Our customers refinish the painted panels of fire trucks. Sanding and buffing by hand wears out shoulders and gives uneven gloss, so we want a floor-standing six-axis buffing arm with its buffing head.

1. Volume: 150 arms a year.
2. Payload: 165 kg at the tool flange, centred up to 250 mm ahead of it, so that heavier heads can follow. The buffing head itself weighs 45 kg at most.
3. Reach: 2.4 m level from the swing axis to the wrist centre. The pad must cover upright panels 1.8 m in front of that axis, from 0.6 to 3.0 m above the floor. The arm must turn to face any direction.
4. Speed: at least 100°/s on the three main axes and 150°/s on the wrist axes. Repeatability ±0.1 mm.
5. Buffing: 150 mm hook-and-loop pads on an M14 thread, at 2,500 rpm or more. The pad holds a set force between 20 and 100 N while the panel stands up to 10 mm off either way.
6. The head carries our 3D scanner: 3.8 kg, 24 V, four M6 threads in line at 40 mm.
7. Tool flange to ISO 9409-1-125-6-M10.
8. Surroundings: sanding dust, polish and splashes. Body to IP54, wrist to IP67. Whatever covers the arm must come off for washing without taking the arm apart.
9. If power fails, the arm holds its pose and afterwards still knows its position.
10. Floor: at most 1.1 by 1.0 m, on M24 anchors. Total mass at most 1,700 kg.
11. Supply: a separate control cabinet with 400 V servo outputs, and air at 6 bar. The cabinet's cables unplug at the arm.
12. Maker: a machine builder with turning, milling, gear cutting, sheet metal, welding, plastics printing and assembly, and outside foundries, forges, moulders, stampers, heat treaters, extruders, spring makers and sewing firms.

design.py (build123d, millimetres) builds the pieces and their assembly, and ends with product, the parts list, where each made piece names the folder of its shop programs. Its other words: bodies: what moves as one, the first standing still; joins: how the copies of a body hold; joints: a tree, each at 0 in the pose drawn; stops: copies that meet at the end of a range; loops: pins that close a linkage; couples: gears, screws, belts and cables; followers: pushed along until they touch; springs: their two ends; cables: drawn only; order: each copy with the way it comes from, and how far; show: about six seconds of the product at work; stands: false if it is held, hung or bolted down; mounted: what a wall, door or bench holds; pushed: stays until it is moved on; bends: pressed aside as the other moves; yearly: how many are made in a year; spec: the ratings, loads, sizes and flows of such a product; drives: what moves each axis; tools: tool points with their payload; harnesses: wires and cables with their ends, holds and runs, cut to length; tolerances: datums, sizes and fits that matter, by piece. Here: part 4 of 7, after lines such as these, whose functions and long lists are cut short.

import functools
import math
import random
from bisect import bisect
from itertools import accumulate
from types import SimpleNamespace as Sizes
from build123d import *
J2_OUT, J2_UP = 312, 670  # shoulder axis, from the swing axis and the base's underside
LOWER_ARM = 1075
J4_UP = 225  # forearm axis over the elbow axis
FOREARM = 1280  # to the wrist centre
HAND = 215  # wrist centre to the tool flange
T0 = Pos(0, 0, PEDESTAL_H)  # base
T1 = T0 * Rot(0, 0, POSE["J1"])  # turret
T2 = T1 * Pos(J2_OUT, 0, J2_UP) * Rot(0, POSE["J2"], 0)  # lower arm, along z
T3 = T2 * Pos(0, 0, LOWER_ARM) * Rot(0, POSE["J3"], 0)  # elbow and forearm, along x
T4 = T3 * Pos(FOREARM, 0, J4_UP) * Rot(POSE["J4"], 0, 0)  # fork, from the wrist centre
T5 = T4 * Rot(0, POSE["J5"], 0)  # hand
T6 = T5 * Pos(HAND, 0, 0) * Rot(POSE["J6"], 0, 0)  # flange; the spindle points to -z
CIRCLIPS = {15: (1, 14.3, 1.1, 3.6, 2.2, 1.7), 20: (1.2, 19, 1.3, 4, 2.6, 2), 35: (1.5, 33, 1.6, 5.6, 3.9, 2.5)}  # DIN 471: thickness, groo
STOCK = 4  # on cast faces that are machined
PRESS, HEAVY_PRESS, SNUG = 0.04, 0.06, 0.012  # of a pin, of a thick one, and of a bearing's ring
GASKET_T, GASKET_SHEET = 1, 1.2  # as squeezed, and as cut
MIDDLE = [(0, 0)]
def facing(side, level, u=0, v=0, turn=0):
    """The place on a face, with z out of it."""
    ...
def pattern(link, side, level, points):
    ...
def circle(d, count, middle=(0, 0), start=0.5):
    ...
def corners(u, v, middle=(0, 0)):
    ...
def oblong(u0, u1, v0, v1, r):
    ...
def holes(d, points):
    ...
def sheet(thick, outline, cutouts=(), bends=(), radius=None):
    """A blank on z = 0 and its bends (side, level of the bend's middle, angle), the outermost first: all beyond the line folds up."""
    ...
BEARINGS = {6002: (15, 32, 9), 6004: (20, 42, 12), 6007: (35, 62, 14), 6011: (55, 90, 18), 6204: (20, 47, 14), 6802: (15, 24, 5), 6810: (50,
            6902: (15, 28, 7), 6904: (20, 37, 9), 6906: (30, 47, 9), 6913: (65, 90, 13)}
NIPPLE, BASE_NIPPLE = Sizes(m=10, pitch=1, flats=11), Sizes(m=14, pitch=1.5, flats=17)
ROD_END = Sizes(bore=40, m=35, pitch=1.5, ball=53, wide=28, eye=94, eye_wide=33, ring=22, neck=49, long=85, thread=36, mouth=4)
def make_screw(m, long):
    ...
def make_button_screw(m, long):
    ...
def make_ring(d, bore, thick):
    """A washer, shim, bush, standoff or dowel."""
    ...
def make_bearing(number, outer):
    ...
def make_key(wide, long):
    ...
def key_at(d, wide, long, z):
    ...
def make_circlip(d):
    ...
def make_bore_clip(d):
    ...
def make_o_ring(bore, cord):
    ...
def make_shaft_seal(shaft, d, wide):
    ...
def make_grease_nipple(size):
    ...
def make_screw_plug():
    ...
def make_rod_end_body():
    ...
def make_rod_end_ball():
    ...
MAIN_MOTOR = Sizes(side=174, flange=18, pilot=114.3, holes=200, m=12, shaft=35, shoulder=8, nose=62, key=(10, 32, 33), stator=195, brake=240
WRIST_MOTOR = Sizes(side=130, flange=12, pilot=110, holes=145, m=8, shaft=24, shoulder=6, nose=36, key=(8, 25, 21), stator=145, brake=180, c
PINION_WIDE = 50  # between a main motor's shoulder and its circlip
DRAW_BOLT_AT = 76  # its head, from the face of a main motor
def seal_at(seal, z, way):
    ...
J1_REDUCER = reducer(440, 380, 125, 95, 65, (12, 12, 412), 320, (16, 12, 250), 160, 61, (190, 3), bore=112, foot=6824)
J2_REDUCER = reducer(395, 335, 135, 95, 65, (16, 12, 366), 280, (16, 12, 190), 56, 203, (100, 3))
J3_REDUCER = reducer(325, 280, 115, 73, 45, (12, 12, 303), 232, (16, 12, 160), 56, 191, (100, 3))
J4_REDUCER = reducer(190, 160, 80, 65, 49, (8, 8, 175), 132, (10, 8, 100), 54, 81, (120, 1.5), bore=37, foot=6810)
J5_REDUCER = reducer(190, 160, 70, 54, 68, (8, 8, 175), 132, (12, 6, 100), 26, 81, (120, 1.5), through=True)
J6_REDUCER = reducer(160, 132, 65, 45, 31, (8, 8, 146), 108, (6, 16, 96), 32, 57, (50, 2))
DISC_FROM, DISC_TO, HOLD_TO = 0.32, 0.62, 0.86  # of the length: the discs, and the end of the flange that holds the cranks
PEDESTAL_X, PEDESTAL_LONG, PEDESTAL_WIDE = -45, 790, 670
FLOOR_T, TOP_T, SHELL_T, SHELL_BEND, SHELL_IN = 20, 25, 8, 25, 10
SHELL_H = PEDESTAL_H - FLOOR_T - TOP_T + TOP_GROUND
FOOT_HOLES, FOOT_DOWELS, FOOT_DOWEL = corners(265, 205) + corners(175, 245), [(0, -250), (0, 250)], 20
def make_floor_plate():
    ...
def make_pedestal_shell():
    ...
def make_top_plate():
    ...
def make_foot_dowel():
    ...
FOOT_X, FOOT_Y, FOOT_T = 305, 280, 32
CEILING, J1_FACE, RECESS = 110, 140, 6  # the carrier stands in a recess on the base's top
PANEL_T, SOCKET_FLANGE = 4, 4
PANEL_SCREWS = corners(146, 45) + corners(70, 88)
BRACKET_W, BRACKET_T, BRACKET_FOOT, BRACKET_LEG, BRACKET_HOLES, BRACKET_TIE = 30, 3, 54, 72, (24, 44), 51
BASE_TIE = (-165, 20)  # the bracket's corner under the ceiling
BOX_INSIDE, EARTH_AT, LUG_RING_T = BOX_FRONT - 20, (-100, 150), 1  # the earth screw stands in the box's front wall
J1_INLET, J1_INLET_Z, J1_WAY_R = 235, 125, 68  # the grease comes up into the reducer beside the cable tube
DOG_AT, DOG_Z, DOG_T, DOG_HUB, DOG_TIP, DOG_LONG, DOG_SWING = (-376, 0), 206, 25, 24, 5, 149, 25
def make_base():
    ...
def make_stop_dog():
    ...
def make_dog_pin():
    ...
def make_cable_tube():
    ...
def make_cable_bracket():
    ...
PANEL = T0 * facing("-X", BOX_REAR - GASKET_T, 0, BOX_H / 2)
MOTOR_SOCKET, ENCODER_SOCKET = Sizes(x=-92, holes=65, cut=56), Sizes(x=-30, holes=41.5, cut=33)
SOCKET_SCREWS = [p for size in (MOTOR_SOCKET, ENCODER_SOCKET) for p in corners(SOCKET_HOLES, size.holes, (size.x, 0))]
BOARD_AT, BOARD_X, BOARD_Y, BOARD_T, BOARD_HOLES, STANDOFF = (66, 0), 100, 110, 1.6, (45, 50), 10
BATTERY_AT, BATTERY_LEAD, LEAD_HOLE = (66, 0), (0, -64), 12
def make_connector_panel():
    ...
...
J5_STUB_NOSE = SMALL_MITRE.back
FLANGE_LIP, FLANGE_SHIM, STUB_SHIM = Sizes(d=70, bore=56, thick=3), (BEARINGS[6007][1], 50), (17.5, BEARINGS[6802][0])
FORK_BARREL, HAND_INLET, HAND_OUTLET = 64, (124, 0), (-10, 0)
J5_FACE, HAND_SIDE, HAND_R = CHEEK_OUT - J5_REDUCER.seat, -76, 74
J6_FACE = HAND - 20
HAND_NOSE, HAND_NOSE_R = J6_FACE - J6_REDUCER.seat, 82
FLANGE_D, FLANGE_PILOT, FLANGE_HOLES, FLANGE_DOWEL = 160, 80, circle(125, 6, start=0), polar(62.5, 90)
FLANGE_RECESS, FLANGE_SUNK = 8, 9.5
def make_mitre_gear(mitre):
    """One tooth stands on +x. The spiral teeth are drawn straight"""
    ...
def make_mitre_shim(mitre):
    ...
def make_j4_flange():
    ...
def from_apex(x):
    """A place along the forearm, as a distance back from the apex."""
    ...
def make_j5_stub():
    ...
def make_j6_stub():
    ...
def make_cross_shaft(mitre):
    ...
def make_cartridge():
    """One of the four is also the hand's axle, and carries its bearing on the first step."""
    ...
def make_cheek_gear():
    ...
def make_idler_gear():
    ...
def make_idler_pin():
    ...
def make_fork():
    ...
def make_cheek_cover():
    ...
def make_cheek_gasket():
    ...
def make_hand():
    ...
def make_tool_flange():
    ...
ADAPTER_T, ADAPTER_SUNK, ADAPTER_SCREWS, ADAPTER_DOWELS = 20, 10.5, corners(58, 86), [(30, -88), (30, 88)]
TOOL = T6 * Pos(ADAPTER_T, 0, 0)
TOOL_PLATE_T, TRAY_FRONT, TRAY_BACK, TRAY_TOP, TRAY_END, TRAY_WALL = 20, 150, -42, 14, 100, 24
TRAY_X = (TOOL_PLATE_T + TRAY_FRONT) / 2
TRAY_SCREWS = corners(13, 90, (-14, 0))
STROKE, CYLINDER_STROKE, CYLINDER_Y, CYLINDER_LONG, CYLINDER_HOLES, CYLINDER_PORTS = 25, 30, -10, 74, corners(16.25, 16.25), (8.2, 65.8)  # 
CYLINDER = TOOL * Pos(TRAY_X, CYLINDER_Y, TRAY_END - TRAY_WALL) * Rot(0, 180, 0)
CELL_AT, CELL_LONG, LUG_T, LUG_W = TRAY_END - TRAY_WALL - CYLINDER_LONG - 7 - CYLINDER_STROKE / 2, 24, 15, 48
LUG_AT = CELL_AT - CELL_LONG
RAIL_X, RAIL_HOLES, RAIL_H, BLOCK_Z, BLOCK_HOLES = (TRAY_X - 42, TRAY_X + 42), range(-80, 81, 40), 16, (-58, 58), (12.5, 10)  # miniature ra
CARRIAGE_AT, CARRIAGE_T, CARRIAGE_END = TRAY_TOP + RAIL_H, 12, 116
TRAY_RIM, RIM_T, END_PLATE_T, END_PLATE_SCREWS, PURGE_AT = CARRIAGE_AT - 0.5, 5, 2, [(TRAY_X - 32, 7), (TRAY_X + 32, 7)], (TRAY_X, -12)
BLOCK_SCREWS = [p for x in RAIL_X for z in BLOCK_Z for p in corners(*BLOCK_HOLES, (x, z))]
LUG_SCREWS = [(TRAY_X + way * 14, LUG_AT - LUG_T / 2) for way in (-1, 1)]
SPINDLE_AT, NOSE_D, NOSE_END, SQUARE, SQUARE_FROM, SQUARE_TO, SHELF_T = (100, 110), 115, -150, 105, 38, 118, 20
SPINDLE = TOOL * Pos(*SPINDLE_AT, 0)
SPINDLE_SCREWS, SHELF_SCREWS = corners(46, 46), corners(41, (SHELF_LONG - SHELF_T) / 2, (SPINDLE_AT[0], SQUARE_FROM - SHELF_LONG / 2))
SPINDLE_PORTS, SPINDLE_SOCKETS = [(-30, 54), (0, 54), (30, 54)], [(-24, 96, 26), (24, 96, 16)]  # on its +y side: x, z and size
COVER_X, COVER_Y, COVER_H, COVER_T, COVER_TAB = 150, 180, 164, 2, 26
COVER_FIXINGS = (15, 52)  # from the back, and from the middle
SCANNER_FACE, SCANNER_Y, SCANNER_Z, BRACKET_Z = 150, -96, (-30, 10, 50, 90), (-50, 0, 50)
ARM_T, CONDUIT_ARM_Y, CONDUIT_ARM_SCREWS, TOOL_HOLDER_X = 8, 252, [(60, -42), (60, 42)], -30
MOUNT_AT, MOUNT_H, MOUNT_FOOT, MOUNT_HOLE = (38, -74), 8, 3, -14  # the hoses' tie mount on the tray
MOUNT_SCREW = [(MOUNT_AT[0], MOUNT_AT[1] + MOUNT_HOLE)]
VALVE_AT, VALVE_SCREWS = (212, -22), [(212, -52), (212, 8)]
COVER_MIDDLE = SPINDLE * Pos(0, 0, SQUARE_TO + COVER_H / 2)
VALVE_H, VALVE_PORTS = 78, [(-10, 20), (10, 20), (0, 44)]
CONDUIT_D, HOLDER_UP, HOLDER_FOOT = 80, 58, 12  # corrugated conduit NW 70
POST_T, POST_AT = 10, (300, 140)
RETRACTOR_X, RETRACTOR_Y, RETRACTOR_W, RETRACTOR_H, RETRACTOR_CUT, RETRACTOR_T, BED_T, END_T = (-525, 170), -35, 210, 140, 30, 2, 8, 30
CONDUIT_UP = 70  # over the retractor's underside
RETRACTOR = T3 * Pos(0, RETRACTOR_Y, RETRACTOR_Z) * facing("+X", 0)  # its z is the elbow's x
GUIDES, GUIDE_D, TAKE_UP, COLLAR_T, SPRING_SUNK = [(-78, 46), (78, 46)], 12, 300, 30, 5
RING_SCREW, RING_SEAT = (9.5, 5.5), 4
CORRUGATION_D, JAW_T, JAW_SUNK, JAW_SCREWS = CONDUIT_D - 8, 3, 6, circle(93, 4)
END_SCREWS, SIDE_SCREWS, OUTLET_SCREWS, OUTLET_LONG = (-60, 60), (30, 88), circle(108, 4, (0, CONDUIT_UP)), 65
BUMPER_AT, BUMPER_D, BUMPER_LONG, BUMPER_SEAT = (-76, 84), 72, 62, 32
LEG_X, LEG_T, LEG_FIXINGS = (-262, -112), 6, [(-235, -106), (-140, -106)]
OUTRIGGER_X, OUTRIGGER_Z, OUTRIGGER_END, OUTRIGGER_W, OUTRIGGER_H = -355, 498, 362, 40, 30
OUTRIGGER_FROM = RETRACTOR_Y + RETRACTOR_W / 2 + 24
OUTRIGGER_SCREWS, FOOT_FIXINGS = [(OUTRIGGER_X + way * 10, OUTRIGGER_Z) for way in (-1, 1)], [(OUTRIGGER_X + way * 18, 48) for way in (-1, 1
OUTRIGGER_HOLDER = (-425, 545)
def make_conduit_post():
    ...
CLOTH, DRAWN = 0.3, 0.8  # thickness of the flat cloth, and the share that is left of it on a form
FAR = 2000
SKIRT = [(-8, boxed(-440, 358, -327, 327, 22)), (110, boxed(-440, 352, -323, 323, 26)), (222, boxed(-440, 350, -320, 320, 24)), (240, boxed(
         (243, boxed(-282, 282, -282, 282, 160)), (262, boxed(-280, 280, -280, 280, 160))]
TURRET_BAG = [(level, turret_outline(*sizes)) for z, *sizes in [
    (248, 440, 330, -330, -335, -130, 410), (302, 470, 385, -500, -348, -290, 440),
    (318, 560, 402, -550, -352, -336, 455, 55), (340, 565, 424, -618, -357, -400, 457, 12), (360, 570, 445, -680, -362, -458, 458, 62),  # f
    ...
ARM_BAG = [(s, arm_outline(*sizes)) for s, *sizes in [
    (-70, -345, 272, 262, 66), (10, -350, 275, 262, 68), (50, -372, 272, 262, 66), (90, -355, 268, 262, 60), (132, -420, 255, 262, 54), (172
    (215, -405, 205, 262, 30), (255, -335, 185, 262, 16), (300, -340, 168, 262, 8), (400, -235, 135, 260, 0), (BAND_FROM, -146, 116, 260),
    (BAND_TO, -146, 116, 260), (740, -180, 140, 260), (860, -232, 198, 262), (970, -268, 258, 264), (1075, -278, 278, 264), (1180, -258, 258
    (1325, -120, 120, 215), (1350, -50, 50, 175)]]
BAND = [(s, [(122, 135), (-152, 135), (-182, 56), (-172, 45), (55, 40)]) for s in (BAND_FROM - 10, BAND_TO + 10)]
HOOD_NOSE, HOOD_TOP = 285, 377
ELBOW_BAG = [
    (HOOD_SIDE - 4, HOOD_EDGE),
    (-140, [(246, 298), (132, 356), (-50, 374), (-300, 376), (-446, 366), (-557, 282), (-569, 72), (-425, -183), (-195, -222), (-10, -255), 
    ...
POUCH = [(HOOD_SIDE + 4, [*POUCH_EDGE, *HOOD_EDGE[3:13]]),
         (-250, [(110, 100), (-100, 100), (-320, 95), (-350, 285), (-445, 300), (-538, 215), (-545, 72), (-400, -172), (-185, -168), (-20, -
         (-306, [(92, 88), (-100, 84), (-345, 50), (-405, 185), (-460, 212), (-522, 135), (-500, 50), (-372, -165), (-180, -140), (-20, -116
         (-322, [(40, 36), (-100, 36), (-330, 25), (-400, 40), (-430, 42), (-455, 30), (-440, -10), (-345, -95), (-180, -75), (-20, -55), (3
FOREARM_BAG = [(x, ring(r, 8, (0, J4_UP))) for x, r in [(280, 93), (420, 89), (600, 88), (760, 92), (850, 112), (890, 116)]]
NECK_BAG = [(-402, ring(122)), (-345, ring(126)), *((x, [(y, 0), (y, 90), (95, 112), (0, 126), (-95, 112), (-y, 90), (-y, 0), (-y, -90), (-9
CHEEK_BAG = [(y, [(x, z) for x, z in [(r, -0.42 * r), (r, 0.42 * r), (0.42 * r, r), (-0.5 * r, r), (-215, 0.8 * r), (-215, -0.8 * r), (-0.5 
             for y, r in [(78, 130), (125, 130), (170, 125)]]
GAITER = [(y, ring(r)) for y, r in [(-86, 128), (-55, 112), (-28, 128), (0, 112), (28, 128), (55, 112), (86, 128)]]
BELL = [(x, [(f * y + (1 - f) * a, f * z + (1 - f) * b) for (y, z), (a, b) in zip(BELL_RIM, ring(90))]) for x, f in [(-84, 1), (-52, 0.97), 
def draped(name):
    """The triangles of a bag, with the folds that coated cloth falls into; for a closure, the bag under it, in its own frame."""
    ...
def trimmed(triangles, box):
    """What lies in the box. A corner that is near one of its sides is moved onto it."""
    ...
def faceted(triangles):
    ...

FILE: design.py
@functools.cache
def surfaces(name):
    """A panel's triangles on its bag, and where each of their corners lies on the outside of the cloth."""
    bag, box, _ = PANELS[name]
    inner, normals, outer = trimmed(draped(bag), box), {}, {}
    for a, b, c in inner:
        for p in (a, b, c):
            normals.setdefault(p, []).append((Vector(b) - Vector(a)).cross(Vector(c) - Vector(a)).normalized())
    for p, around in normals.items():
        way, free = [0, 0, 0], [[0 if p[k] in box[2 * k:2 * k + 2] else v for k, v in enumerate(normal)] for normal in around]
        for _ in range(40):  # pushed out until it clears each facet by the thickness
            lacking = [max(CLOTH - sum(u * v for u, v in zip(way, normal)), 0) for normal in free]
            way = [v + sum(lack * normal[k] for lack, normal in zip(lacking, free)) / len(free) for k, v in enumerate(way)]
        outer[p] = tuple(min(max(u + v * DRAWN * CLOTH / math.hypot(*way), box[2 * k]), box[2 * k + 1]) for k, (u, v) in enumerate(zip(p, way)))
    return inner, outer


def make_panel(name):
    """One thickness of cloth on the bag, trimmed to the panel's box."""
    inner, outer = surfaces(name)
    sides = {(t[k - 1], t[k]) for t in inner for k in range(3)}
    hems = [t for a, b in sorted(sides) if (b, a) not in sides for t in ((a, b, outer[b]), (a, outer[b], outer[a]))]
    with BuildPart() as panel:
        add(faceted([[outer[p] for p in t] for t in inner] + [t[::-1] for t in inner] + hems), clean=False)
    return panel.part


def hull(points):
    outline = []
    for way in (1, -1):
        half = []
        for p in sorted(points)[::way]:
            while len(half) > 1 and (half[-1][0] - half[-2][0]) * (p[1] - half[-2][1]) - (half[-1][1] - half[-2][1]) * (p[0] - half[-2][0]) < 20:
                half.pop()
            half.append(p)
        outline += half[:-1]
    return [(u, v, 0) for u, v in outline]


def make_gusset(name):
    """A flat panel that is sewn to the hems of others, which lie on its two faces."""
    panels, side, level, cutouts = GUSSETS[name]
    k = "XYZ".index(side[1])
    hems = {(round(u, 1), round(v, 1)) for panel in panels for p in surfaces(panel)[1].values() if abs(p[k] - level) < 1.1 * CLOTH for u, v in [p[:k] + p[k + 1:]]}
    with BuildPart() as gusset:
        sheet(CLOTH, hull(hems), cutouts)
    return gusset.part


def gusset_at(name):
    return facing(*(GUSSETS | LININGS)[name][1:3])


def hems(panel, y):
    """The stretches of a panel's edge that lie on a level of y, as points (x, z) from end to end."""
    inner, outer = surfaces(panel)
    sides = {(t[k - 1], t[k]) for t in inner for k in range(3)}
    after = {a: b for a, b in sides if (b, a) not in sides and a[1] == b[1] == y}
    stretches = [[p] for p in sorted(after.keys() - after.values())]
    for stretch in stretches:
        while stretch[-1] in after:
            stretch.append(after[stretch[-1]])
    return [[(round(x, 1), round(z, 1)) for p, q in zip(stretch, [(FAR, 0, 0)] + stretch) if math.dist(p, q) > 3 or p is stretch[-1] for x, _, z in [outer[p]]] for stretch in stretches]


def make_lining(name):
    """A flat panel that closes a section's open side, all but a round way for the joint and the harness."""
    panel, _, level, sewn, rest, cutouts = LININGS[name]
    edge = [(x, z, 0) for stretch in hems(panel, round(level)) for x, z in stretch if sewn(x, z)]
    with BuildPart() as lining:
        sheet(CLOTH, edge[::1 if level < RIM_Y else -1] + rest, cutouts)
    return lining.part


def closure_at(name):
    panel, a, b = CLOSURES[name]
    way, middle = Vector(b) - Vector(a), (Vector(a) + Vector(b)) / 2
    near = sorted(draped(PANELS[panel][0]), key=lambda t: sum((Vector(p) - middle).length for p in t))[:6]
    out = sum(((Vector(q) - Vector(p)).cross(Vector(s) - Vector(p)).normalized() for p, q, s in near), Vector())
    return Plane(a, x_dir=way, z_dir=way.cross(out).cross(way)).location


def make_flat_closure(name):
    with BuildPart() as tape:
        sheet(CLOTH, FLAT_CLOSURES[name])
    return tape.part


# name: outlines, their axis, size and depth of the folds
BAGS = {"skirt": (SKIRT, "z", 105, 7), "turret": (TURRET_BAG, "z", 115, 13), "arm": (ARM_BAG, "z", 100, 7), "band": (BAND, "z", 250, 0), "elbow": (ELBOW_BAG, "y", 115, 9), "pouch": (POUCH, "y", 100, 7),
        "forearm": (FOREARM_BAG, "x", 85, 5), "neck": (NECK_BAG, "x", 90, 4), "cheek": (CHEEK_BAG, "y", 90, 4), "gaiter": (GAITER, "y", 90, 3), "bell": (BELL, "x", 90, 6)}
APRON_REAR, APRON_TOP = -290, 570
# name: bag, box, and the way it comes off its form
PANELS = {
    "Skirt": ("skirt", (-425, FAR, -FAR, FAR, 0, 250), "+Z"),
    "Turret hood": ("turret", (-FAR, FAR, -FAR, RIM_Y - 1, HEM_Z, FAR), "-Y"),
    "Balancer hood": ("turret", (-FAR, APRON_REAR, RIM_Y - 1, FAR, HEM_Z, FAR), "+Y"),
    "Turret apron": ("turret", (APRON_REAR, FAR, RIM_Y - 1, FAR, HEM_Z, APRON_TOP), "+Y"),
    "Balancer flap": ("turret", (APRON_REAR, FAR, 345, FAR, APRON_TOP, FAR), "+Y"),
    "Shoulder boot": ("arm", (-FAR, FAR, RIM_Y + 1, FAR, -60, BAND_FROM), "+Y"),
    "Band front": ("arm", (0, FAR, RIM_Y + 1, BAND_PAD, BAND_FROM, BAND_TO), "+X"),
    "Band rear": ("arm", (-FAR, 0, RIM_Y + 1, BAND_PAD, BAND_FROM, BAND_TO), "-X"),
    "Arm sleeve": ("arm", (-FAR, FAR, RIM_Y + 1, FAR, BAND_TO, FAR), "+Y"),
    "Band strap": ("band", (-FAR, FAR, -FAR, RIM_Y + 1 - CLOTH, BAND_FROM, BAND_TO), "-Y"),
    "Elbow hood": ("elbow", (-FAR, HOOD_NOSE, HOOD_SIDE, RIM_Y - 1, -FAR, HOOD_TOP), "-Y"),
    "Motor pouch": ("pouch", (-FAR, FAR, -FAR, HOOD_SIDE - CLOTH, -FAR, FAR), "-Y"),
    "Forearm sleeve": ("forearm", (HOOD_NOSE + CLOTH, 880, -FAR, FAR, -FAR, FAR), "-X"),
    "Wrist sleeve": ("neck", (-396, -205, -FAR, FAR, -FAR, FAR), "-X"),
    "Cheek cap": ("cheek", (-205 + CLOTH, FAR, CHEEK_IN + 1, COVER_OUT, -FAR, FAR), "+Y"),
    "Hand gaiter": ("gaiter", (-FAR, 84, HAND_SIDE, 81, -FAR, FAR), "-X"),
    "Flange bell": ("bell", (-80, -CLOTH, -FAR, FAR, -FAR, FAR), "+X"),
}
# The hook-and-loop closures by which the suit is opened, of which a black edge shows. name: the panel that it is sewn on, and its ends
CLOSURE_W = 10
CLOSURES = {
    "Turret closure": ("Turret hood", (683, 55, 1005), (595, 35, 790)),
    "Hood closure": ("Elbow hood", (243, -57, -49), (256, 25, -25)),
    "Top closure": ("Motor pouch", (-372, -198, 336), (-328, -190, 341)),
    "Pouch closure": ("Motor pouch", (76, -266, 92), (120, -222, 92)),
    "Rear closure": ("Forearm sleeve", (364, -60, 291), (524, -60, 290)),
    "Cuff closure": ("Forearm sleeve", (530, -52, 294), (536, 24, 308)),
    "Front closure": ("Forearm sleeve", (745, -63, 289), (872, -76, 305)),
}
PANELS |= {name: (name, (0, long, -CLOSURE_W / 2, CLOSURE_W / 2, -long // 4, long // 4), "+Z") for name, (_, a, b) in CLOSURES.items() for long in [round(math.dist(a, b))]}
FLAT_CLOSURES = {"Side closure": [(-98, 338, 5), (-92, 254, 5), (10, 118, 5), (-86, 256, 0)], "Nose closure": [(138, 116, 5), (208, 184, 5)]}  # on the side panel
POUCH_MOUTH = [(95, -120, 40), (85, 52, 40), (-325, 122, -30), (-410, 270, 40), (-490, 230, 35), (-500, 70, 40), (-395, -120, 40)]
# name: the panels that it closes, its face, and its holes. Hook-and-loop tape holds it on the casting that it lies against.
GUSSETS = {
    "Turret floor": (["Turret hood", "Balancer hood", "Turret apron"], "+Z", HEM_Z - CLOTH, holes(450, MIDDLE) + holes(SWING_PIN + 2, [SWING_PIN_AT])),
    "Band lining": (["Band front", "Band rear", "Band strap"], "-Y", RIM_Y + 1, []),
    "Band patch": (["Band front", "Band rear"], "-Y", BAND_PAD + CLOTH, holes(10, BAND_SCREWS)),
    "Side panel": (["Elbow hood"], "-Y", HOOD_SIDE, [POUCH_MOUTH, *holes(12, LEG_SCREWS)]),
    "Nose gusset": (["Elbow hood", "Forearm sleeve"], "+X", HOOD_NOSE, holes(158, [(0, J4_UP)])),
    "Wrist gusset": (["Wrist sleeve", "Cheek cap"], "+X", -205, [oblong(-166, 166, -86, 86, 3)]),
    "Cheek disc": (["Cheek cap"], "-Y", COVER_OUT + CLOTH, holes(22, [(u, -v) for u, v in COVER_GREASE])),
    "Gaiter disc": (["Hand gaiter"], "-Y", HAND_SIDE, holes(120, MIDDLE)),
    "Bell collar": (["Flange bell"], "+X", -CLOTH, holes(FLANGE_D + 2, MIDDLE)),
}
# name: the panel that it closes, its face, where it follows that panel's hem, the rest of its outline, and its holes
J2_WAY, J3_WAY = 270, 256
LININGS = {
    "Hood lining": ("Turret hood", "-Y", RIM_Y - 1 + CLOTH, lambda x, z: x > APRON_REAR and z > APRON_TOP,
                    [(APRON_REAR, 834, 0), (APRON_REAR, APRON_TOP, 0), (40, APRON_TOP, 0), (*J2_AT, -J2_WAY), (607, APRON_TOP, 0)], []),
    "Boot lining": ("Shoulder boot", "-Y", RIM_Y + 1, lambda x, z: x < 0 or z > 150, [(0, 0, -J2_WAY)], []),
    "Sleeve lining": ("Arm sleeve", "-Y", RIM_Y + 1, lambda x, z: True, [], holes(2 * J3_WAY, [(0, LOWER_ARM)])),
}

# ---------------------------------------------------------------- places
FLIP = Rot(180, 0, 0)
TOOL_AXIS, J2_AXIS, J3_AXIS = T6 * facing("+X", 0), T1 * facing("+Y", 0, *J2_AT), T3 * facing("+Y", 0)
HAND_AXIS, HAND_PIVOT = T5 * facing("+X", 0), T5 * facing("+Y", 0)
STUBS = FOREARM_AXIS * Pos(0, 0, FOREARM + APEX) * FLIP
FLANGE_SHIM_AT, STUB_SHIM_AT = (STUBS * Pos(0, 0, z) for z in (HOLLOW_MITRE.back + BEARINGS[6007][2], from_apex(STEADY_AT[1])))


def meshing(place, other):
    """How far a mitre gear is turned about its axis to mesh with another."""
    toward = lambda a, b: math.degrees(math.atan2(*tuple((a.inverse() * b * Pos(0, 0, 1)).position)[1::-1]))
    pitch = 360 / MITRE_TEETH
    return (toward(place, other) + toward(other, place)) % pitch - pitch / 2


CHEEKS = [T4 * facing(side, 0) for side in ("+Y", "-Y")]  # left and right
CARTRIDGES = [CHEEKS[0] * Pos(APEX, 0, 0), CHEEKS[1] * Pos(APEX, 0, 0), CHEEKS[1], HAND_AXIS]
CHEEK_TURNS = [meshing(cartridge, STUBS) for cartridge in CARTRIDGES[:2]]
J5_CROSS, J6_CROSS, J6_AXLE, J5_INPUT = (place * Rot(0, 0, CHEEK_TURNS[k]) for place, k in zip((*CARTRIDGES[:3], CHEEKS[0]), (0, 1, 1, 0)))
J6_INPUT = HAND_AXIS * Rot(0, 0, meshing(HAND_AXIS, J6_AXLE))
SHAFTS = [J5_CROSS, J6_CROSS, J6_AXLE, J6_INPUT]  # in the cartridges


def drive(gear, case, carrier, sun, bodies):
    """Where a reducer's case, carrier and input gear stand, and the bodies that they belong to."""
    return Sizes(gear=gear, case=case, carrier=carrier, sun=sun or case, bodies=bodies)


REDUCERS = {
    "J1": drive(J1_REDUCER, T1 * Pos(0, 0, J1_FACE), T0 * Pos(0, 0, J1_FACE), T1 * Pos(0, 0, J1_FACE) * Rot(0, 0, J1_MOTOR_WAY), ("turret", "base", "J1 centre gear")),
    "J2": drive(J2_REDUCER, T1 * facing("-Y", ARM_SEAT, *J2_AT), T2 * facing("-Y", ARM_SEAT), None, ("turret", "lower arm", "J2 rotor")),
    "J3": drive(J3_REDUCER, T3 * facing("-Y", ARM_SEAT), T2 * facing("-Y", ARM_SEAT, 0, LOWER_ARM), None, ("elbow", "lower arm", "J3 rotor")),
    "J4": drive(J4_REDUCER, FOREARM_AXIS * Pos(0, 0, J4_FACE) * FLIP, WRIST_AXIS * Pos(0, 0, J4_OUT) * FLIP, None, ("elbow", "fork", "J4 tube")),
    "J5": drive(J5_REDUCER, T4 * facing("+Y", J5_FACE), T5 * facing("+Y", J5_FACE), J5_INPUT * Pos(0, 0, J5_FACE), ("fork", "hand", "J5 input")),
    "J6": drive(J6_REDUCER, HAND_AXIS * Pos(0, 0, J6_FACE) * FLIP, TOOL_AXIS * Pos(0, 0, J6_FACE - HAND) * FLIP, J6_INPUT * Pos(0, 0, J6_FACE) * FLIP, ("hand", "flange", "J6 input")),
}
R1, R2, R3, R4, R5, R6 = REDUCERS.values()
# Each stator is turned for its sockets, and each rotor for its pinion's teeth.
MAIN_STATORS = [T1 * facing("-Z", DECK, *J1_MOTOR_AT), J2_AXIS * Pos(0, 0, J2_MOTOR_FACE) * Rot(0, 0, 90), J3_AXIS * Pos(0, 0, J3_MOTOR_FACE) * Rot(0, 0, 180)]
MAIN_ROTORS = [T1 * facing("+Z", DECK, *J1_MOTOR_AT, J1_MOTOR_WAY + 180 / J1_PINION_TEETH) * FLIP, J2_AXIS * Pos(0, 0, J2_MOTOR_FACE), J3_AXIS * Pos(0, 0, J3_MOTOR_FACE)]
WRIST_STATORS = [FOREARM_AXIS * facing("+Z", CASE_REAR - PLATE_T, *WRIST_MOTORS_AT[axis], turn) for axis, turn in (("J4", 180), ("J5", 270), ("J6", 270))]
WRIST_ROTORS = [FOREARM_AXIS * facing("+Z", CASE_REAR - PLATE_T, *WRIST_MOTORS_AT[axis], 180 / PINION_TEETH) for axis in TUBES]
DRAW_WASHERS = [rotor * Pos(0, 0, pinion_end(axis) - DRAW_SUNK) for axis, rotor in zip(TUBES, WRIST_ROTORS)]
CHEEK_GEARS = [J5_CROSS, J6_CROSS, J6_AXLE, J5_INPUT]
IDLERS = [cheek * Pos(IDLER, 0, 0) * Rot(0, 0, 180 / CHEEK_TEETH - turn) for cheek, turn in zip(CHEEKS, CHEEK_TURNS)]
SMALL_MITRES = [STUBS, *SHAFTS[1:]]
DOG = T0 * Pos(*DOG_AT, DOG_Z)
STOPS = pattern(T1, "+Y", STOP_PAD, J2_STOPS) + pattern(T3, "+Y", STOP_PAD, J3_STOPS)
MASTS = [T1 * facing("-Y", J2_MOTOR_FACE, *J2_AT, angle) * Pos(MAST_OUT, 0, 0) for angle in J2_MASTS] + [T3 * facing("-Y", J3_MOTOR_FACE, 0, 0, J3_MAST) * Pos(MAST_OUT, 0, 0)]
CABLE_BRACKETS = [T0 * facing("-Z", CEILING, *BASE_TIE, 90), *pattern(T2, "-Y", ARM_FACE, ARM_TIES)]
PINS = [T1 * facing("+Y", PIN_SEAT, *ANCHOR), T2 * facing("+Y", PIN_SEAT, *CRANK)]
ROD_ENDS = [BALANCER * Rot(0, 180, 0), BALANCER * Pos(0, 0, EYES_APART)]
# Inlet and outlet of each gear room, with the bodies that carry them. With the left cheek's plug shut and the hand's open, grease goes through the J5 reducer and the hand's mitre gears.
GREASE_WAYS = {
    "J1": (("base", T0 * facing("+X", J1_INLET, 0, J1_INLET_Z)), ("turret", T1 * facing("+Z", DECK, *J1_OUTLET))),
    "J2": (("turret", T1 * Pos(J2_OUT, 0, J2_UP) * facing("-Y", J2_MOTOR_FACE, *MOTOR_INLET)), ("lower arm", T2 * facing("+Y", HUB_FLOOR + STOCK))),
    "J3": (("elbow", T3 * facing("-Y", J3_MOTOR_FACE, *MOTOR_INLET)), ("lower arm", T2 * facing("+Y", HUB_FLOOR + STOCK, 0, LOWER_ARM))),
    "wheels": tuple(("elbow", place) for place in pattern(FOREARM_AXIS, "-Z", CASE_REAR - PLATE_T, PLATE_GREASE)),
    "J4": (("elbow", FOREARM_AXIS * facing("+Y", FOREARM_END_D / 2, 0, J4_INLET)), ("fork", T4 * facing("+Z", FORK_BARREL, APEX))),
    **{side: tuple(("fork", place) for place in pattern(cheek, "+Z", COVER_OUT, COVER_GREASE)) for side, cheek in zip(("Left", "Right"), CHEEKS)},
    "J6": (("hand", T5 * facing("-Z", -HAND_NOSE_R, *HAND_INLET)), ("flange", TOOL_AXIS * Pos(0, 0, -FLANGE_RECESS))),
}
BASE_INLET, *NIPPLES = (inlet for inlet, _ in GREASE_WAYS.values())
VENTS = [*(outlet for _, outlet in GREASE_WAYS.values()), ("hand", T5 * facing("-X", -HAND_R, *HAND_OUTLET))]
BOARD = PANEL * Pos(*BOARD_AT, PANEL_T - STANDOFF) * FLIP
COVER_BACK, COVER_FRONT = COVER_MIDDLE * facing("+X", -COVER_X / 2), COVER_MIDDLE * facing("-X", COVER_X / 2)
COVER_POINTS = corners(0, COVER_FIXINGS[1], (COVER_FIXINGS[0] - COVER_X / 2, 0))[:2]
CLINCH_NUTS = [p for side, way in (("-Y", 1), ("+Y", -1)) for p in pattern(COVER_MIDDLE, side, way * (COVER_Y / 2 - 2 * COVER_T - 0.2), COVER_POINTS)]
VALVE = TOOL * facing("+X", TOOL_PLATE_T + ARM_T, *VALVE_AT)
FITTINGS = pattern(CYLINDER, "-Y", -23.5, [(0, z) for z in CYLINDER_PORTS]) + pattern(VALVE, "-Y", -23, VALVE_PORTS) + pattern(SPINDLE, "+Y", SQUARE / 2, SPINDLE_PORTS) + pattern(TOOL, "-Z", -TRAY_END, [PURGE_AT])
END_PLATES = [TOOL * Pos(0, 0, TRAY_END), TOOL * Pos(2 * TRAY_X, 0, -TRAY_END) * Rot(0, 180, 0)]
POST_FACE = PEDESTAL_WIDE / 2 + POST_T
HOLDERS = [T0 * facing("+Y", POST_FACE, *POST_AT), T2 * facing("+Y", BAND_PAD + CLOTH, *BAND_AT, 90), TOOL * facing("+Y", CONDUIT_ARM_Y, TOOL_HOLDER_X), T3 * facing("+Y", OUTRIGGER_END + BED_T, *OUTRIGGER_HOLDER)]  # three clamps and the guide
RETRACTOR_ENDS = [RETRACTOR_X[0] + END_T / 2, RETRACTOR_X[1] - END_T / 2]
RETRACTOR_COVER = T3 * facing("-Z", RETRACTOR_Z + RETRACTOR_H, sum(RETRACTOR_X) / 2, RETRACTOR_Y, 90)
STOP_RINGS = [place * Rot(0, 0, -90) for place in pattern(RETRACTOR, "+Z", RETRACTOR_X[0] + END_T + COLLAR_T + TAKE_UP, GUIDES)]
JAWS = [RETRACTOR * facing("-Z", RETRACTOR_X[0] + END_T + JAW_SUNK, 0, CONDUIT_UP, turn) for turn in (0, 180)]
EARTH = T0 * facing("-X", BOX_INSIDE, *EARTH_AT)
BUMPER = RETRACTOR * facing("-Z", RETRACTOR_X[0], *BUMPER_AT)


def case_screws(unit):
    return pattern(unit.case, "+Z" if unit.gear.heads > unit.gear.seat else "-Z", unit.gear.heads, unit.gear.case_holes)


def motor_screws(stator, motor):
    return pattern(stator, "-Z", -motor.flange, circle(motor.holes, 4))


def on_each(places, side, level, points):
    return [p for place in places for p in pattern(place, side, level, points)]


# name: body, thread, length, places. They are socket cap screws, class 12.9, but for the button heads.
# All are set in threadlocker but those in plastics and the earth screw; it also seals the J2 and J3 motor screws, whose holes reach the gear rooms
SCREWS = {
    "Foot screw": ("base", 20, 55, pattern(T0, "+Z", FOOT_T, FOOT_HOLES)),
    "Base bracket screw": ("base", 6, 12, pattern(CABLE_BRACKETS[0], "+Z", BRACKET_T, [(-k, 0) for k in BRACKET_HOLES])),
    "Panel screw": ("base", 6, 14, pattern(PANEL, "+Z", PANEL_T, PANEL_SCREWS)),
    "Socket screw": ("base", 4, 8, pattern(PANEL, "+Z", PANEL_T + SOCKET_FLANGE, SOCKET_SCREWS)),
    "Battery box screw": ("base", 4, 8, pattern(PANEL, "+Z", PANEL_T + SOCKET_FLANGE, battery_screws())),
    "Earth screw": ("base", 6, 10, [EARTH * Pos(0, 0, LUG_RING_T)]),
    "Board screw": ("base", 3, 6, pattern(BOARD, "+Z", BOARD_T, corners(*BOARD_HOLES))),
    "J1 carrier screw": ("base", 16, 55, pattern(T0, "-Z", CEILING, J1_REDUCER.carrier_holes)),
    "J1 case screw": ("turret", 12, 50, case_screws(R1)),
    "Centre gear screw": ("J1 centre gear", 8, 30, pattern(R1.sun, "+Z", J1_GEAR_Z + J1_GEAR_W - 9 - J1_FACE, CENTRE_SCREWS)),
    "J1 motor screw": ("turret", 12, 35, motor_screws(MAIN_STATORS[0], MAIN_MOTOR)),
    "J2 case screw": ("turret", 16, 55, case_screws(R2)),
    "J2 motor screw": ("turret", 12, 35, motor_screws(MAIN_STATORS[1], MAIN_MOTOR)),
    "J2 draw bolt": ("J2 rotor", 12, 35, [MAIN_ROTORS[1] * Pos(0, 0, DRAW_BOLT_AT)]),
    "J2 carrier screw": ("lower arm", 16, 55, pattern(T2, "+Y", HUB_FLOOR, J2_REDUCER.carrier_holes)),
    "Horn screw": ("turret", 20, 80, pattern(T1, "+Y", J2_FACE + HORN_ROOT_T, HORN_SCREWS)),
    "J2 stop screw": ("turret", 20, 100, on_each(STOPS[:2], "+Z", STOP_LONG - 21, MIDDLE)),
    "Turret mast screw": ("turret", 8, 16, on_each(MASTS[:2], "+Z", MAST_T, corners(0, MAST_HOLES[1], (-MAST_HOLES[0], 0))[:2])),
    "Anchor pin screw": ("turret", PIN_M, 130, on_each(PINS[:1], "+Z", PIN_END + KEEPER[1], MIDDLE)),
    "Crank pin screw": ("lower arm", PIN_M, 130, on_each(PINS[1:], "+Z", PIN_END + KEEPER[1], MIDDLE)),
    "Can screw": ("balancer can", 10, 40, pattern(BALANCER, "+Z", CAN_TO + CAP_T, CAN_SCREWS)),
    "Piston screw": ("balancer rod", 20, 60, pattern(ROD, "-Z", PISTON_SCREW_AT, MIDDLE)),
    "Arm bracket screw": ("lower arm", 6, 12, on_each(CABLE_BRACKETS[1:], "+Z", BRACKET_T, [(-k, 0) for k in BRACKET_HOLES])),
    "J3 carrier screw": ("lower arm", 16, 55, pattern(T2, "+Y", HUB_FLOOR, shifted(J3_REDUCER.carrier_holes, (0, LOWER_ARM)))),
    "J3 case screw": ("elbow", 12, 50, case_screws(R3)),
    "J3 motor screw": ("elbow", 12, 40, motor_screws(MAIN_STATORS[2], MAIN_MOTOR)),
    "J3 draw bolt": ("J3 rotor", 12, 35, [MAIN_ROTORS[2] * Pos(0, 0, DRAW_BOLT_AT)]),
    "J3 stop screw": ("elbow", 20, 100, on_each(STOPS[2:], "+Z", STOP_LONG - 21, MIDDLE)),
    "Elbow mast screw": ("elbow", 8, 16, on_each(MASTS[2:], "+Z", MAST_T, corners(0, MAST_HOLES[1], (-MAST_HOLES[0], 0))[:2])),
    "Motor plate screw": ("elbow", 8, 30, pattern(FOREARM_AXIS, "-Z", CASE_REAR - PLATE_T + 9, PLATE_SCREWS)),
    "Wrist motor screw": ("elbow", 8, 25, [p for stator in WRIST_STATORS for p in motor_screws(stator, WRIST_MOTOR)]),
    **{f"{axis} draw bolt": (f"{axis} rotor", 8, long, [washer * Pos(0, 0, DRAW_WASHER[1])]) for axis, long, washer in zip(TUBES, (65, 45, 20), DRAW_WASHERS)},
    "Forearm screw": ("elbow", 12, 40, pattern(FOREARM_AXIS, "+Z", ROOT + ROOT_T, ROOT_SCREWS)),
    "J4 case screw": ("elbow", 8, 30, case_screws(R4)),
    "J4 carrier screw": ("fork", 10, 30, pattern(WRIST_AXIS, "+Z", APEX - HOLLOW_MITRE.back - 11, J4_REDUCER.carrier_holes)),
    "Fork screw": ("fork", 8, 35, pattern(WRIST_AXIS, "-Z", J4_OUT - 4, FORK_SCREWS)),
    "J5 case screw": ("fork", 8, 30, case_screws(R5)),
    "J5 carrier screw": ("hand", 12, 80, pattern(R5.carrier, "+Z", HOLD_TO * J5_REDUCER.long, J5_REDUCER.carrier_holes)),
    "Left cartridge screw": ("fork", 6, 20, on_each(CARTRIDGES[:1], "+Z", CHEEK_OUT + 8, CARTRIDGE_SCREWS)),
    "Right cartridge screw": ("fork", 6, 20, on_each(CARTRIDGES[1:3], "+Z", CHEEK_OUT + 8, CARTRIDGE_SCREWS)),
    "Hand cartridge screw": ("hand", 6, 20, on_each(CARTRIDGES[3:], "+Z", CHEEK_OUT + 8, CARTRIDGE_SCREWS)),
    "Left cover screw": ("fork", 6, 35, pattern(CHEEKS[0], "+Z", COVER_SEAT, COVER_SCREWS)),
    "Right cover screw": ("fork", 6, 35, pattern(CHEEKS[1], "+Z", COVER_SEAT, COVER_SCREWS)),
    "J6 case screw": ("hand", 8, 30, case_screws(R6)),
    "J6 carrier screw": ("flange", 6, 20, pattern(TOOL_AXIS, "+Z", -FLANGE_SUNK, J6_REDUCER.carrier_holes)),
    "Tool screw": ("flange", 10, 25, pattern(TOOL_AXIS, "+Z", ADAPTER_T - ADAPTER_SUNK, FLANGE_HOLES)),
    "Adapter screw": ("flange", 10, 25, pattern(TOOL_AXIS, "-Z", ADAPTER_SUNK, ADAPTER_SCREWS)),
    "End plate button screw": ("flange", 4, 8, on_each(END_PLATES, "+Z", END_PLATE_T, END_PLATE_SCREWS)),
    "Tray screw": ("flange", 8, 25, pattern(TOOL, "-X", 9, TRAY_SCREWS)),
    "Rail screw": ("flange", 3, 12, pattern(TOOL, "+Y", TRAY_TOP + 5.5, [(x, z) for x in RAIL_X for z in RAIL_HOLES])),
    "Cylinder screw": ("flange", 6, 25, pattern(TOOL, "+Z", TRAY_END - 8, shifted(CYLINDER_HOLES, (TRAY_X, CYLINDER_Y)))),
    "Load cell screw": ("carriage", 8, 25, pattern(TOOL, "-Z", LUG_AT - LUG_T, [(TRAY_X, CYLINDER_Y)])),
    "Block screw": ("carriage", 3, 10, pattern(TOOL, "+Y", CARRIAGE_AT + CARRIAGE_T - 5, BLOCK_SCREWS)),
    "Lug screw": ("carriage", 6, 16, pattern(TOOL, "+Y", CARRIAGE_AT + CARRIAGE_T - 6.5, LUG_SCREWS)),
    "Shelf screw": ("carriage", 6, 16, pattern(TOOL, "-Y", CARRIAGE_AT + 6.5, SHELF_SCREWS)),
    "Spindle screw": ("carriage", 6, 30, pattern(SPINDLE, "-Z", SQUARE_FROM - SHELF_T, SPINDLE_SCREWS)),
    "Spindle cover screw": ("carriage", 6, 12, pattern(SPINDLE, "+Z", SQUARE_TO + COVER_T, SPINDLE_SCREWS[2:])),
    "Cover button screw": ("carriage", 4, 8, pattern(COVER_MIDDLE, "+Y", COVER_Y / 2, COVER_POINTS) + pattern(COVER_MIDDLE, "-Y", -COVER_Y / 2, COVER_POINTS)),
    "Scanner bracket screw": ("flange", 6, 16, pattern(TOOL, "-Y", TRAY_BACK - 5, [(SCANNER_FACE - 20, z) for z in BRACKET_Z])),
    "Scanner screw": ("flange", 6, 16, pattern(TOOL, "+X", SCANNER_FACE + 5, [(SCANNER_Y, z) for z in SCANNER_Z])),
    "Conduit arm screw": ("flange", 8, 20, pattern(TOOL, "+X", TOOL_PLATE_T + ARM_T, CONDUIT_ARM_SCREWS)),
    "Mount button screw": ("flange", 4, 10, pattern(TOOL, "-Y", TRAY_BACK - MOUNT_FOOT, MOUNT_SCREW)),
    "Valve screw": ("flange", 5, 12, pattern(TOOL, "+X", TOOL_PLATE_T + ARM_T + 5, VALVE_SCREWS)),
    **{f"{what} holder screw": (body, 8, long, pattern(holder, "+Z", HOLDER_FOOT, corners(*HOLDER_HOLES)))
       for (what, body, long), holder in zip((("Post", "base", 20), ("Arm", "lower arm", 25), ("Tool", "flange", 20), ("Outrigger", "elbow", 20)), HOLDERS)},
    "Bed screw": ("elbow", 8, 20, pattern(T3, "+Z", RETRACTOR_Z + BED_T, SEAT_SCREWS)),
    "End screw": ("elbow", 8, 25, pattern(T3, "-Z", RETRACTOR_Z, [(x, RETRACTOR_Y + y) for x in RETRACTOR_ENDS for y in END_SCREWS])),
    "Guide screw": ("elbow", 6, 40, pattern(RETRACTOR, "-Z", RETRACTOR_X[0], GUIDES) + pattern(RETRACTOR, "+Z", RETRACTOR_X[1], GUIDES)),
    "Jaw button screw": ("collar", 4, 12, on_each(JAWS, "+Z", JAW_T, JAW_SCREWS[:2])),
    "Stop ring screw": ("elbow", 4, 12, [place * facing("-X", -RING_SEAT, *RING_SCREW) for place in STOP_RINGS]),
    "Outlet screw": ("elbow", 6, 25, pattern(RETRACTOR, "+Z", RETRACTOR_X[1] + 14, OUTLET_SCREWS)),
    "Bumper screw": ("elbow", 10, 50, [BUMPER * Pos(0, 0, BUMPER_SEAT)]),
    "Retractor button screw": ("elbow", 5, 12, [p for side, way in (("+X", 1), ("-X", -1)) for p in pattern(RETRACTOR, side, way * RETRACTOR_W / 2, [(v, x) for x in RETRACTOR_ENDS for v in SIDE_SCREWS])]),
    "Bed fixing screw": ("elbow", 8, 14, pattern(T3, "-Z", RETRACTOR_Z - LEG_T, LEG_FIXINGS + FOOT_FIXINGS)),
    "Leg screw": ("elbow", 10, 25, pattern(T3, "-Y", HOOD_SIDE - CLOTH - LEG_T, LEG_SCREWS)),
    "Outrigger screw": ("elbow", 8, 20, pattern(T3, "-Y", OUTRIGGER_FROM - LEG_T, OUTRIGGER_SCREWS) + pattern(T3, "+Y", OUTRIGGER_END + BED_T, OUTRIGGER_SCREWS)),
}


def copies(piece, places):
    return [place * piece for place in places]


def screws(name):
    _, m, long, places = SCREWS[name]
    return copies((make_button_screw if "button" in name else make_screw)(m, long), places)


def within(place, places):
    return [place * inner for inner in places]


def raised(places, *levels):
    return [place * Pos(0, 0, z) for place in places for z in levels]


def key_places(places, d, key):
    return [place * key_at(d, *key) for place in places]


def tube_key_places(axis):
    return [FOREARM_AXIS * key_at(TUBES[axis].bore, *TUBE_KEY, z) for z in tube_keys(axis)]


def shim_places(places, mitre):
    return raised(places, mitre.back - SHIM_T, mitre.front)


# number: the places of its copies
BEARINGS_AT = {
    6824: [T1 * Pos(0, 0, CENTRE_BEARING_Z)],
    6011: raised([FOREARM_AXIS], J4_BEARING_AT),
    6906: raised([FOREARM_AXIS], WHEELS_AT["J4"]),
    6902: raised([FOREARM_AXIS], WHEELS_AT["J5"]) + raised([STUBS], J5_STUB_NOSE),
    6802: raised([FOREARM_AXIS], *STEADY_AT),
    6913: raised([FOREARM_AXIS], FOREARM_END - WEB_AT - BEARINGS[6913][2]),
    6002: raised([FOREARM_AXIS], CASE_REAR - BEARINGS[6002][2]),
    6007: raised([STUBS], HOLLOW_MITRE.back),
    6004: raised(CARTRIDGES, CARTRIDGE_FROM, CARTRIDGE_TO - BEARINGS[6004][2]),
    6204: raised(IDLERS, IDLER_BEARING_AT),
    6817: raised([HAND_PIVOT], HAND_SIDE),
}


def squeezed(places):
    """Where gaskets lie whose joints begin at these places."""
    return raised(places, (GASKET_T - GASKET_SHEET) / 2)


def o_ring_at(unit):
    gear = unit.gear
    return unit.case * seal_at(gear.seal, gear.seat, math.copysign(1, gear.heads - gear.seat))


if __name__ == "__main__":
    assembly = Compound(children=[
        Pos(PEDESTAL_X, 0, 0) * make_floor_plate(),  # Floor plate-1
        *copies(make_pedestal_shell(), [facing("+Z", FLOOR_T, PEDESTAL_X, 0, turn) * facing("+X", SHELL_IN - PEDESTAL_LONG / 2) for turn in (0, 180)]),  # Pedestal shell
        Pos(0, 0, FLOOR_T + SHELL_H) * make_top_plate(),  # Top plate-1
        T0 * facing("-Y", POST_FACE) * make_conduit_post(),  # Conduit post-1
        T0 * make_base(),  # Base-1
        *copies(make_foot_dowel(), pattern(T0, "+Z", 0, FOOT_DOWELS)),  # Foot dowel
        DOG * make_stop_dog(),  # Stop dog-1
        DOG * make_dog_pin(),  # Dog pin-1
        T0 * make_cable_tube(),  # Cable tube-1
        *copies(make_cable_bracket(), CABLE_BRACKETS),  # Cable bracket
        *copies(make_panel_gasket(), squeezed(raised([PANEL], -GASKET_T))),  # Panel gasket
        PANEL * make_connector_panel(),  # Connector panel-1
        PANEL * Pos(MOTOR_SOCKET.x, 0, PANEL_T) * make_panel_socket(MOTOR_SOCKET),  # Panel socket-1
        PANEL * Pos(ENCODER_SOCKET.x, 0, PANEL_T) * make_panel_socket(ENCODER_SOCKET),  # Encoder socket-1
        PANEL * Pos(*BATTERY_AT, PANEL_T) * make_battery_box(),  # Battery box-1
        *copies(make_ring(4.2, 3, STANDOFF), pattern(PANEL, "-Z", PANEL_T, corners(*BOARD_HOLES, BOARD_AT))),  # Standoff
        BOARD * make_encoder_board(),  # Encoder board-1
        T1 * make_turret(),  # Turret-1
        T1 * Pos(*SWING_PIN_AT, HEM_Z) * make_swing_pin(),  # Swing pin-1
        T1 * make_horn(),  # Horn-1
        *copies(make_ring(DOWEL_D + SNUG, 0, DOWEL_LONG), pattern(T1, "+Y", J2_FACE - DOWEL_DEEP + 0.5, HORN_DOWELS)),  # Horn dowel
        T1 * Rot(0, 0, J1_MOTOR_WAY) * make_centre_gear(),  # Centre gear-1
        T1 * Pos(0, 0, CENTRE_BEARING_Z + BEARINGS[6824][2] + 3 + TUBE_SEAL[2]) * FLIP * make_shaft_seal(*TUBE_SEAL),  # Tube seal-1
        MAIN_ROTORS[0] * make_j1_pinion(),  # J1 pinion-1
        MAIN_ROTORS[0] * Pos(0, 0, MAIN_MOTOR.shoulder + PINION_WIDE) * make_circlip(MAIN_MOTOR.shaft),  # J1 pinion clip-1
        *copies(make_cable_mast(), MASTS),  # Cable mast
        *copies(make_stop_post(), STOPS),  # Stop post
        *copies(make_buffer(), raised(STOPS, STOP_LONG - BUFFER_LONG)),  # Buffer

        BASE_INLET[1] * make_grease_nipple(BASE_NIPPLE),  # Base nipple-1
        *copies(make_grease_nipple(NIPPLE), [place for _, place in NIPPLES]),  # Grease nipple
        *copies(make_screw_plug(), [place for _, place in VENTS]),  # Vent plug
        *copies(make_pivot_pin(), PINS),  # Pivot pin
        *copies(make_pin_keeper(), raised(PINS, PIN_END)),  # Pin keeper
        *copies(make_rod_end_body(), ROD_ENDS),  # Rod end body
        *copies(make_rod_end_ball(), ROD_ENDS),  # Rod end ball
        BALANCER * make_can_bottom(),  # Can bottom-1
        *copies(make_screw_plug(), pattern(BALANCER, "-Z", ROD_END.long, JACK_HOLES)),  # Can plug
        BALANCER * make_can_tube(),  # Can tube-1
        BALANCER * make_can_ring(),  # Can ring-1
        BALANCER * make_can_cap(),  # Can cap-1
        BALANCER * Pos(0, 0, CAN_TO + CAP_T - BUSH[1]) * make_ring(BUSH[0], ROD_D + 0.06, BUSH[1]),  # Rod bush-1
        ROD * make_piston(),  # Piston-1
        ROD * make_balancer_rod(),  # Balancer rod-1
        ROD * Pos(0, 0, GUIDE_RING_AT + 0.1) * make_ring(CAN_FIT, CAN_FIT - 2 * GUIDE_RING[0], GUIDE_RING[1] - 0.2),  # Guide ring-1
        ROD * Pos(0, 0, SPRING_SEATS["Outer"][0]) * make_balancer_spring("Outer"),  # Outer spring-1
        ROD * Pos(0, 0, SPRING_SEATS["Middle"][0]) * make_balancer_spring("Middle"),  # Middle spring-1
        ROD * Pos(0, 0, SPRING_SEATS["Inner"][0]) * make_balancer_spring("Inner"),  # Inner spring-1
        T2 * make_lower_arm(),  # Lower arm-1
        T3 * make_elbow(),  # Elbow-1
        FOREARM_AXIS * make_motor_plate(),  # Motor plate-1
        FOREARM_AXIS * make_j4_wheel(),  # J4 wheel-1
        FOREARM_AXIS * make_j5_wheel(),  # J5 wheel-1
        FOREARM_AXIS * make_j6_wheel(),  # J6 wheel-1
        FOREARM_AXIS * make_j6_shaft(),  # J6 shaft-1
        FOREARM_AXIS * make_forearm(),  # Forearm-1
        FOREARM_AXIS * Pos(0, 0, CASE_REAR - BEARINGS[6002][2] - WAVE_SPRING[2]) * make_ring(*WAVE_SPRING),  # Wave spring-1
        FOREARM_AXIS * Pos(0, 0, FOREARM_END - WEB_AT - WEB_SEATS[1][1]) * make_shaft_seal(*WRIST_SEAL),  # Wrist seal-1
        FOREARM_AXIS * Pos(0, 0, J4_FACE - STUB_SEAL_AT) * make_shaft_seal(*STUB_SEAL),  # Stub seal-1
        *copies(make_ring(8, 0, 20), pattern(FOREARM_AXIS, "+Z", CASE_REAR - 8, PLATE_DOWELS)),  # Plate dowel
        FOREARM_AXIS * Pos(0, 0, J4_BEARING_AT + BEARINGS[6011][2] + 6 + J4_SEAL[2]) * FLIP * make_shaft_seal(*J4_SEAL),  # J4 seal-1
        FOREARM_AXIS * key_at(TUBES["J6"].bore, *J6_WHEEL_KEY) * make_key(*J6_WHEEL_KEY[:2]),  # J6 wheel key-1
        WRIST_ROTORS[0] * make_wrist_pinion("J4"),  # J4 pinion-1
        FOREARM_AXIS * make_drive_tube("J4"),  # J4 tube-1
        *copies(make_key(*TUBE_KEY), tube_key_places("J4")),  # J4 tube key
        WRIST_ROTORS[1] * make_wrist_pinion("J5"),  # J5 pinion-1
        FOREARM_AXIS * make_drive_tube("J5"),  # J5 tube-1
        *copies(make_key(*TUBE_KEY), tube_key_places("J5")),  # J5 tube key
        WRIST_ROTORS[2] * make_wrist_pinion("J6"),  # J6 pinion-1
        FOREARM_AXIS * make_drive_tube("J6"),  # J6 tube-1
        *copies(make_key(*TUBE_KEY), tube_key_places("J6")),  # J6 tube key
        *copies(make_draw_washer(), DRAW_WASHERS),  # Draw washer
        WRIST_AXIS * make_j4_flange(),  # J4 flange-1
        STUBS * make_j5_stub(),  # J5 stub-1
        STUBS * make_j6_stub(),  # J6 stub-1
        FLANGE_SHIM_AT * make_ring(FLANGE_SHIM[0] - 0.1, FLANGE_SHIM[1], SHIM_T),  # J4 flange shim-1
        FLANGE_SHIM_AT * Pos(0, 0, SHIM_T) * make_bore_clip(FLANGE_SHIM[0]),  # J4 flange clip-1
        STUB_SHIM_AT * make_ring(STUB_SHIM[0], STUB_SHIM[1] + 0.1, SHIM_T),  # J6 stub shim-1
        STUB_SHIM_AT * Pos(0, 0, SHIM_T) * make_circlip(STUB_SHIM[1]),  # J6 stub clip-1
        T4 * make_fork(),  # Fork-1
        T5 * make_hand(),  # Hand-1
        TOOL_AXIS * make_tool_flange(),  # Tool flange-1
        *copies(make_cartridge(), CARTRIDGES),  # Cartridge
        *copies(make_o_ring(*CARTRIDGE_SEAL), raised(CARTRIDGES, CARTRIDGE_SEAL_AT)),  # Cartridge O-ring
        WRIST_AXIS * Pos(0, 0, FORK_SEAL_AT) * make_o_ring(*FORK_SEAL),  # Fork O-ring-1
        J5_CROSS * make_cross_shaft(CROSS_MITRE),  # J5 cross shaft-1
        *copies(make_cross_shaft(SMALL_MITRE), SHAFTS[1:]),  # Cross shaft
        *copies(make_mitre_gear(HOLLOW_MITRE), [STUBS]),  # Hollow mitre
        *copies(make_key(*HOLLOW_MITRE.key[:2]), key_places([STUBS], HOLLOW_MITRE.bore, HOLLOW_MITRE.key)),  # Hollow mitre key
        *copies(make_circlip(HOLLOW_MITRE.bore), raised([STUBS], HOLLOW_MITRE.front - CIRCLIPS[HOLLOW_MITRE.bore][0])),  # Hollow mitre clip
        *copies(make_mitre_shim(HOLLOW_MITRE), shim_places([STUBS], HOLLOW_MITRE)),  # Hollow mitre shim
        *copies(make_mitre_gear(CROSS_MITRE), [J5_CROSS]),  # Cross mitre
        *copies(make_key(*CROSS_MITRE.key[:2]), key_places([J5_CROSS], CROSS_MITRE.bore, CROSS_MITRE.key)),  # Cross mitre key
        *copies(make_circlip(CROSS_MITRE.bore), raised([J5_CROSS], CROSS_MITRE.front - CIRCLIPS[CROSS_MITRE.bore][0])),  # Cross mitre clip
        *copies(make_mitre_shim(CROSS_MITRE), shim_places([J5_CROSS], CROSS_MITRE)),  # Cross mitre shim
        *copies(make_mitre_gear(SMALL_MITRE), SMALL_MITRES),  # Small mitre
        *copies(make_key(*SMALL_MITRE.key[:2]), key_places(SMALL_MITRES, SMALL_MITRE.bore, SMALL_MITRE.key)),  # Small mitre key
        *copies(make_circlip(SMALL_MITRE.bore), raised(SMALL_MITRES, SMALL_MITRE.front - CIRCLIPS[SMALL_MITRE.bore][0])),  # Small mitre clip
        *copies(make_mitre_shim(SMALL_MITRE), shim_places(SMALL_MITRES, SMALL_MITRE)),  # Small mitre shim
        *copies(make_cheek_gear(), CHEEK_GEARS),  # Cheek gear
        *copies(make_key(*GEAR_KEY[:2]), key_places(CHEEK_GEARS + [J6_INPUT], SHAFT_D, GEAR_KEY)),  # Gear key
        *copies(make_circlip(SHAFT_D), raised(CHEEK_GEARS, GEAR_TO) + raised(IDLERS, IDLER_CLIPS_AT)),  # Gear clip
        *copies(make_idler_pin(), IDLERS),  # Idler pin
        *copies(make_idler_gear(), IDLERS),  # Idler gear
        *copies(make_bore_clip(BEARINGS[6204][1]), raised(IDLERS, IDLER_CLIPS_AT)),  # Idler clip
        *copies(make_cheek_gasket(), squeezed(raised(CHEEKS, CHEEK_OUT))),  # Cheek gasket
        *copies(make_cheek_cover(), CHEEKS),  # Cheek cover
        *copies(make_bearing(6824, True), BEARINGS_AT[6824]),  # Bearing 6824 outer
        *copies(make_bearing(6824, False), BEARINGS_AT[6824]),  # Bearing 6824 inner
        *copies(make_bearing(6011, True), BEARINGS_AT[6011]),  # Bearing 6011 outer
        *copies(make_bearing(6011, False), BEARINGS_AT[6011]),  # Bearing 6011 inner
        *copies(make_bearing(6906, True), BEARINGS_AT[6906]),  # Bearing 6906 outer
        *copies(make_bearing(6906, False), BEARINGS_AT[6906]),  # Bearing 6906 inner
        *copies(make_bearing(6902, True), BEARINGS_AT[6902]),  # Bearing 6902 outer
        *copies(make_bearing(6902, False), BEARINGS_AT[6902]),  # Bearing 6902 inner
        *copies(make_bearing(6802, True), BEARINGS_AT[6802]),  # Bearing 6802 outer
        *copies(make_bearing(6802, False), BEARINGS_AT[6802]),  # Bearing 6802 inner
        *copies(make_bearing(6913, True), BEARINGS_AT[6913]),  # Bearing 6913 outer
        *copies(make_bearing(6913, False), BEARINGS_AT[6913]),  # Bearing 6913 inner
        *copies(make_bearing(6002, True), BEARINGS_AT[6002]),  # Bearing 6002 outer
        *copies(make_bearing(6002, False), BEARINGS_AT[6002]),  # Bearing 6002 inner
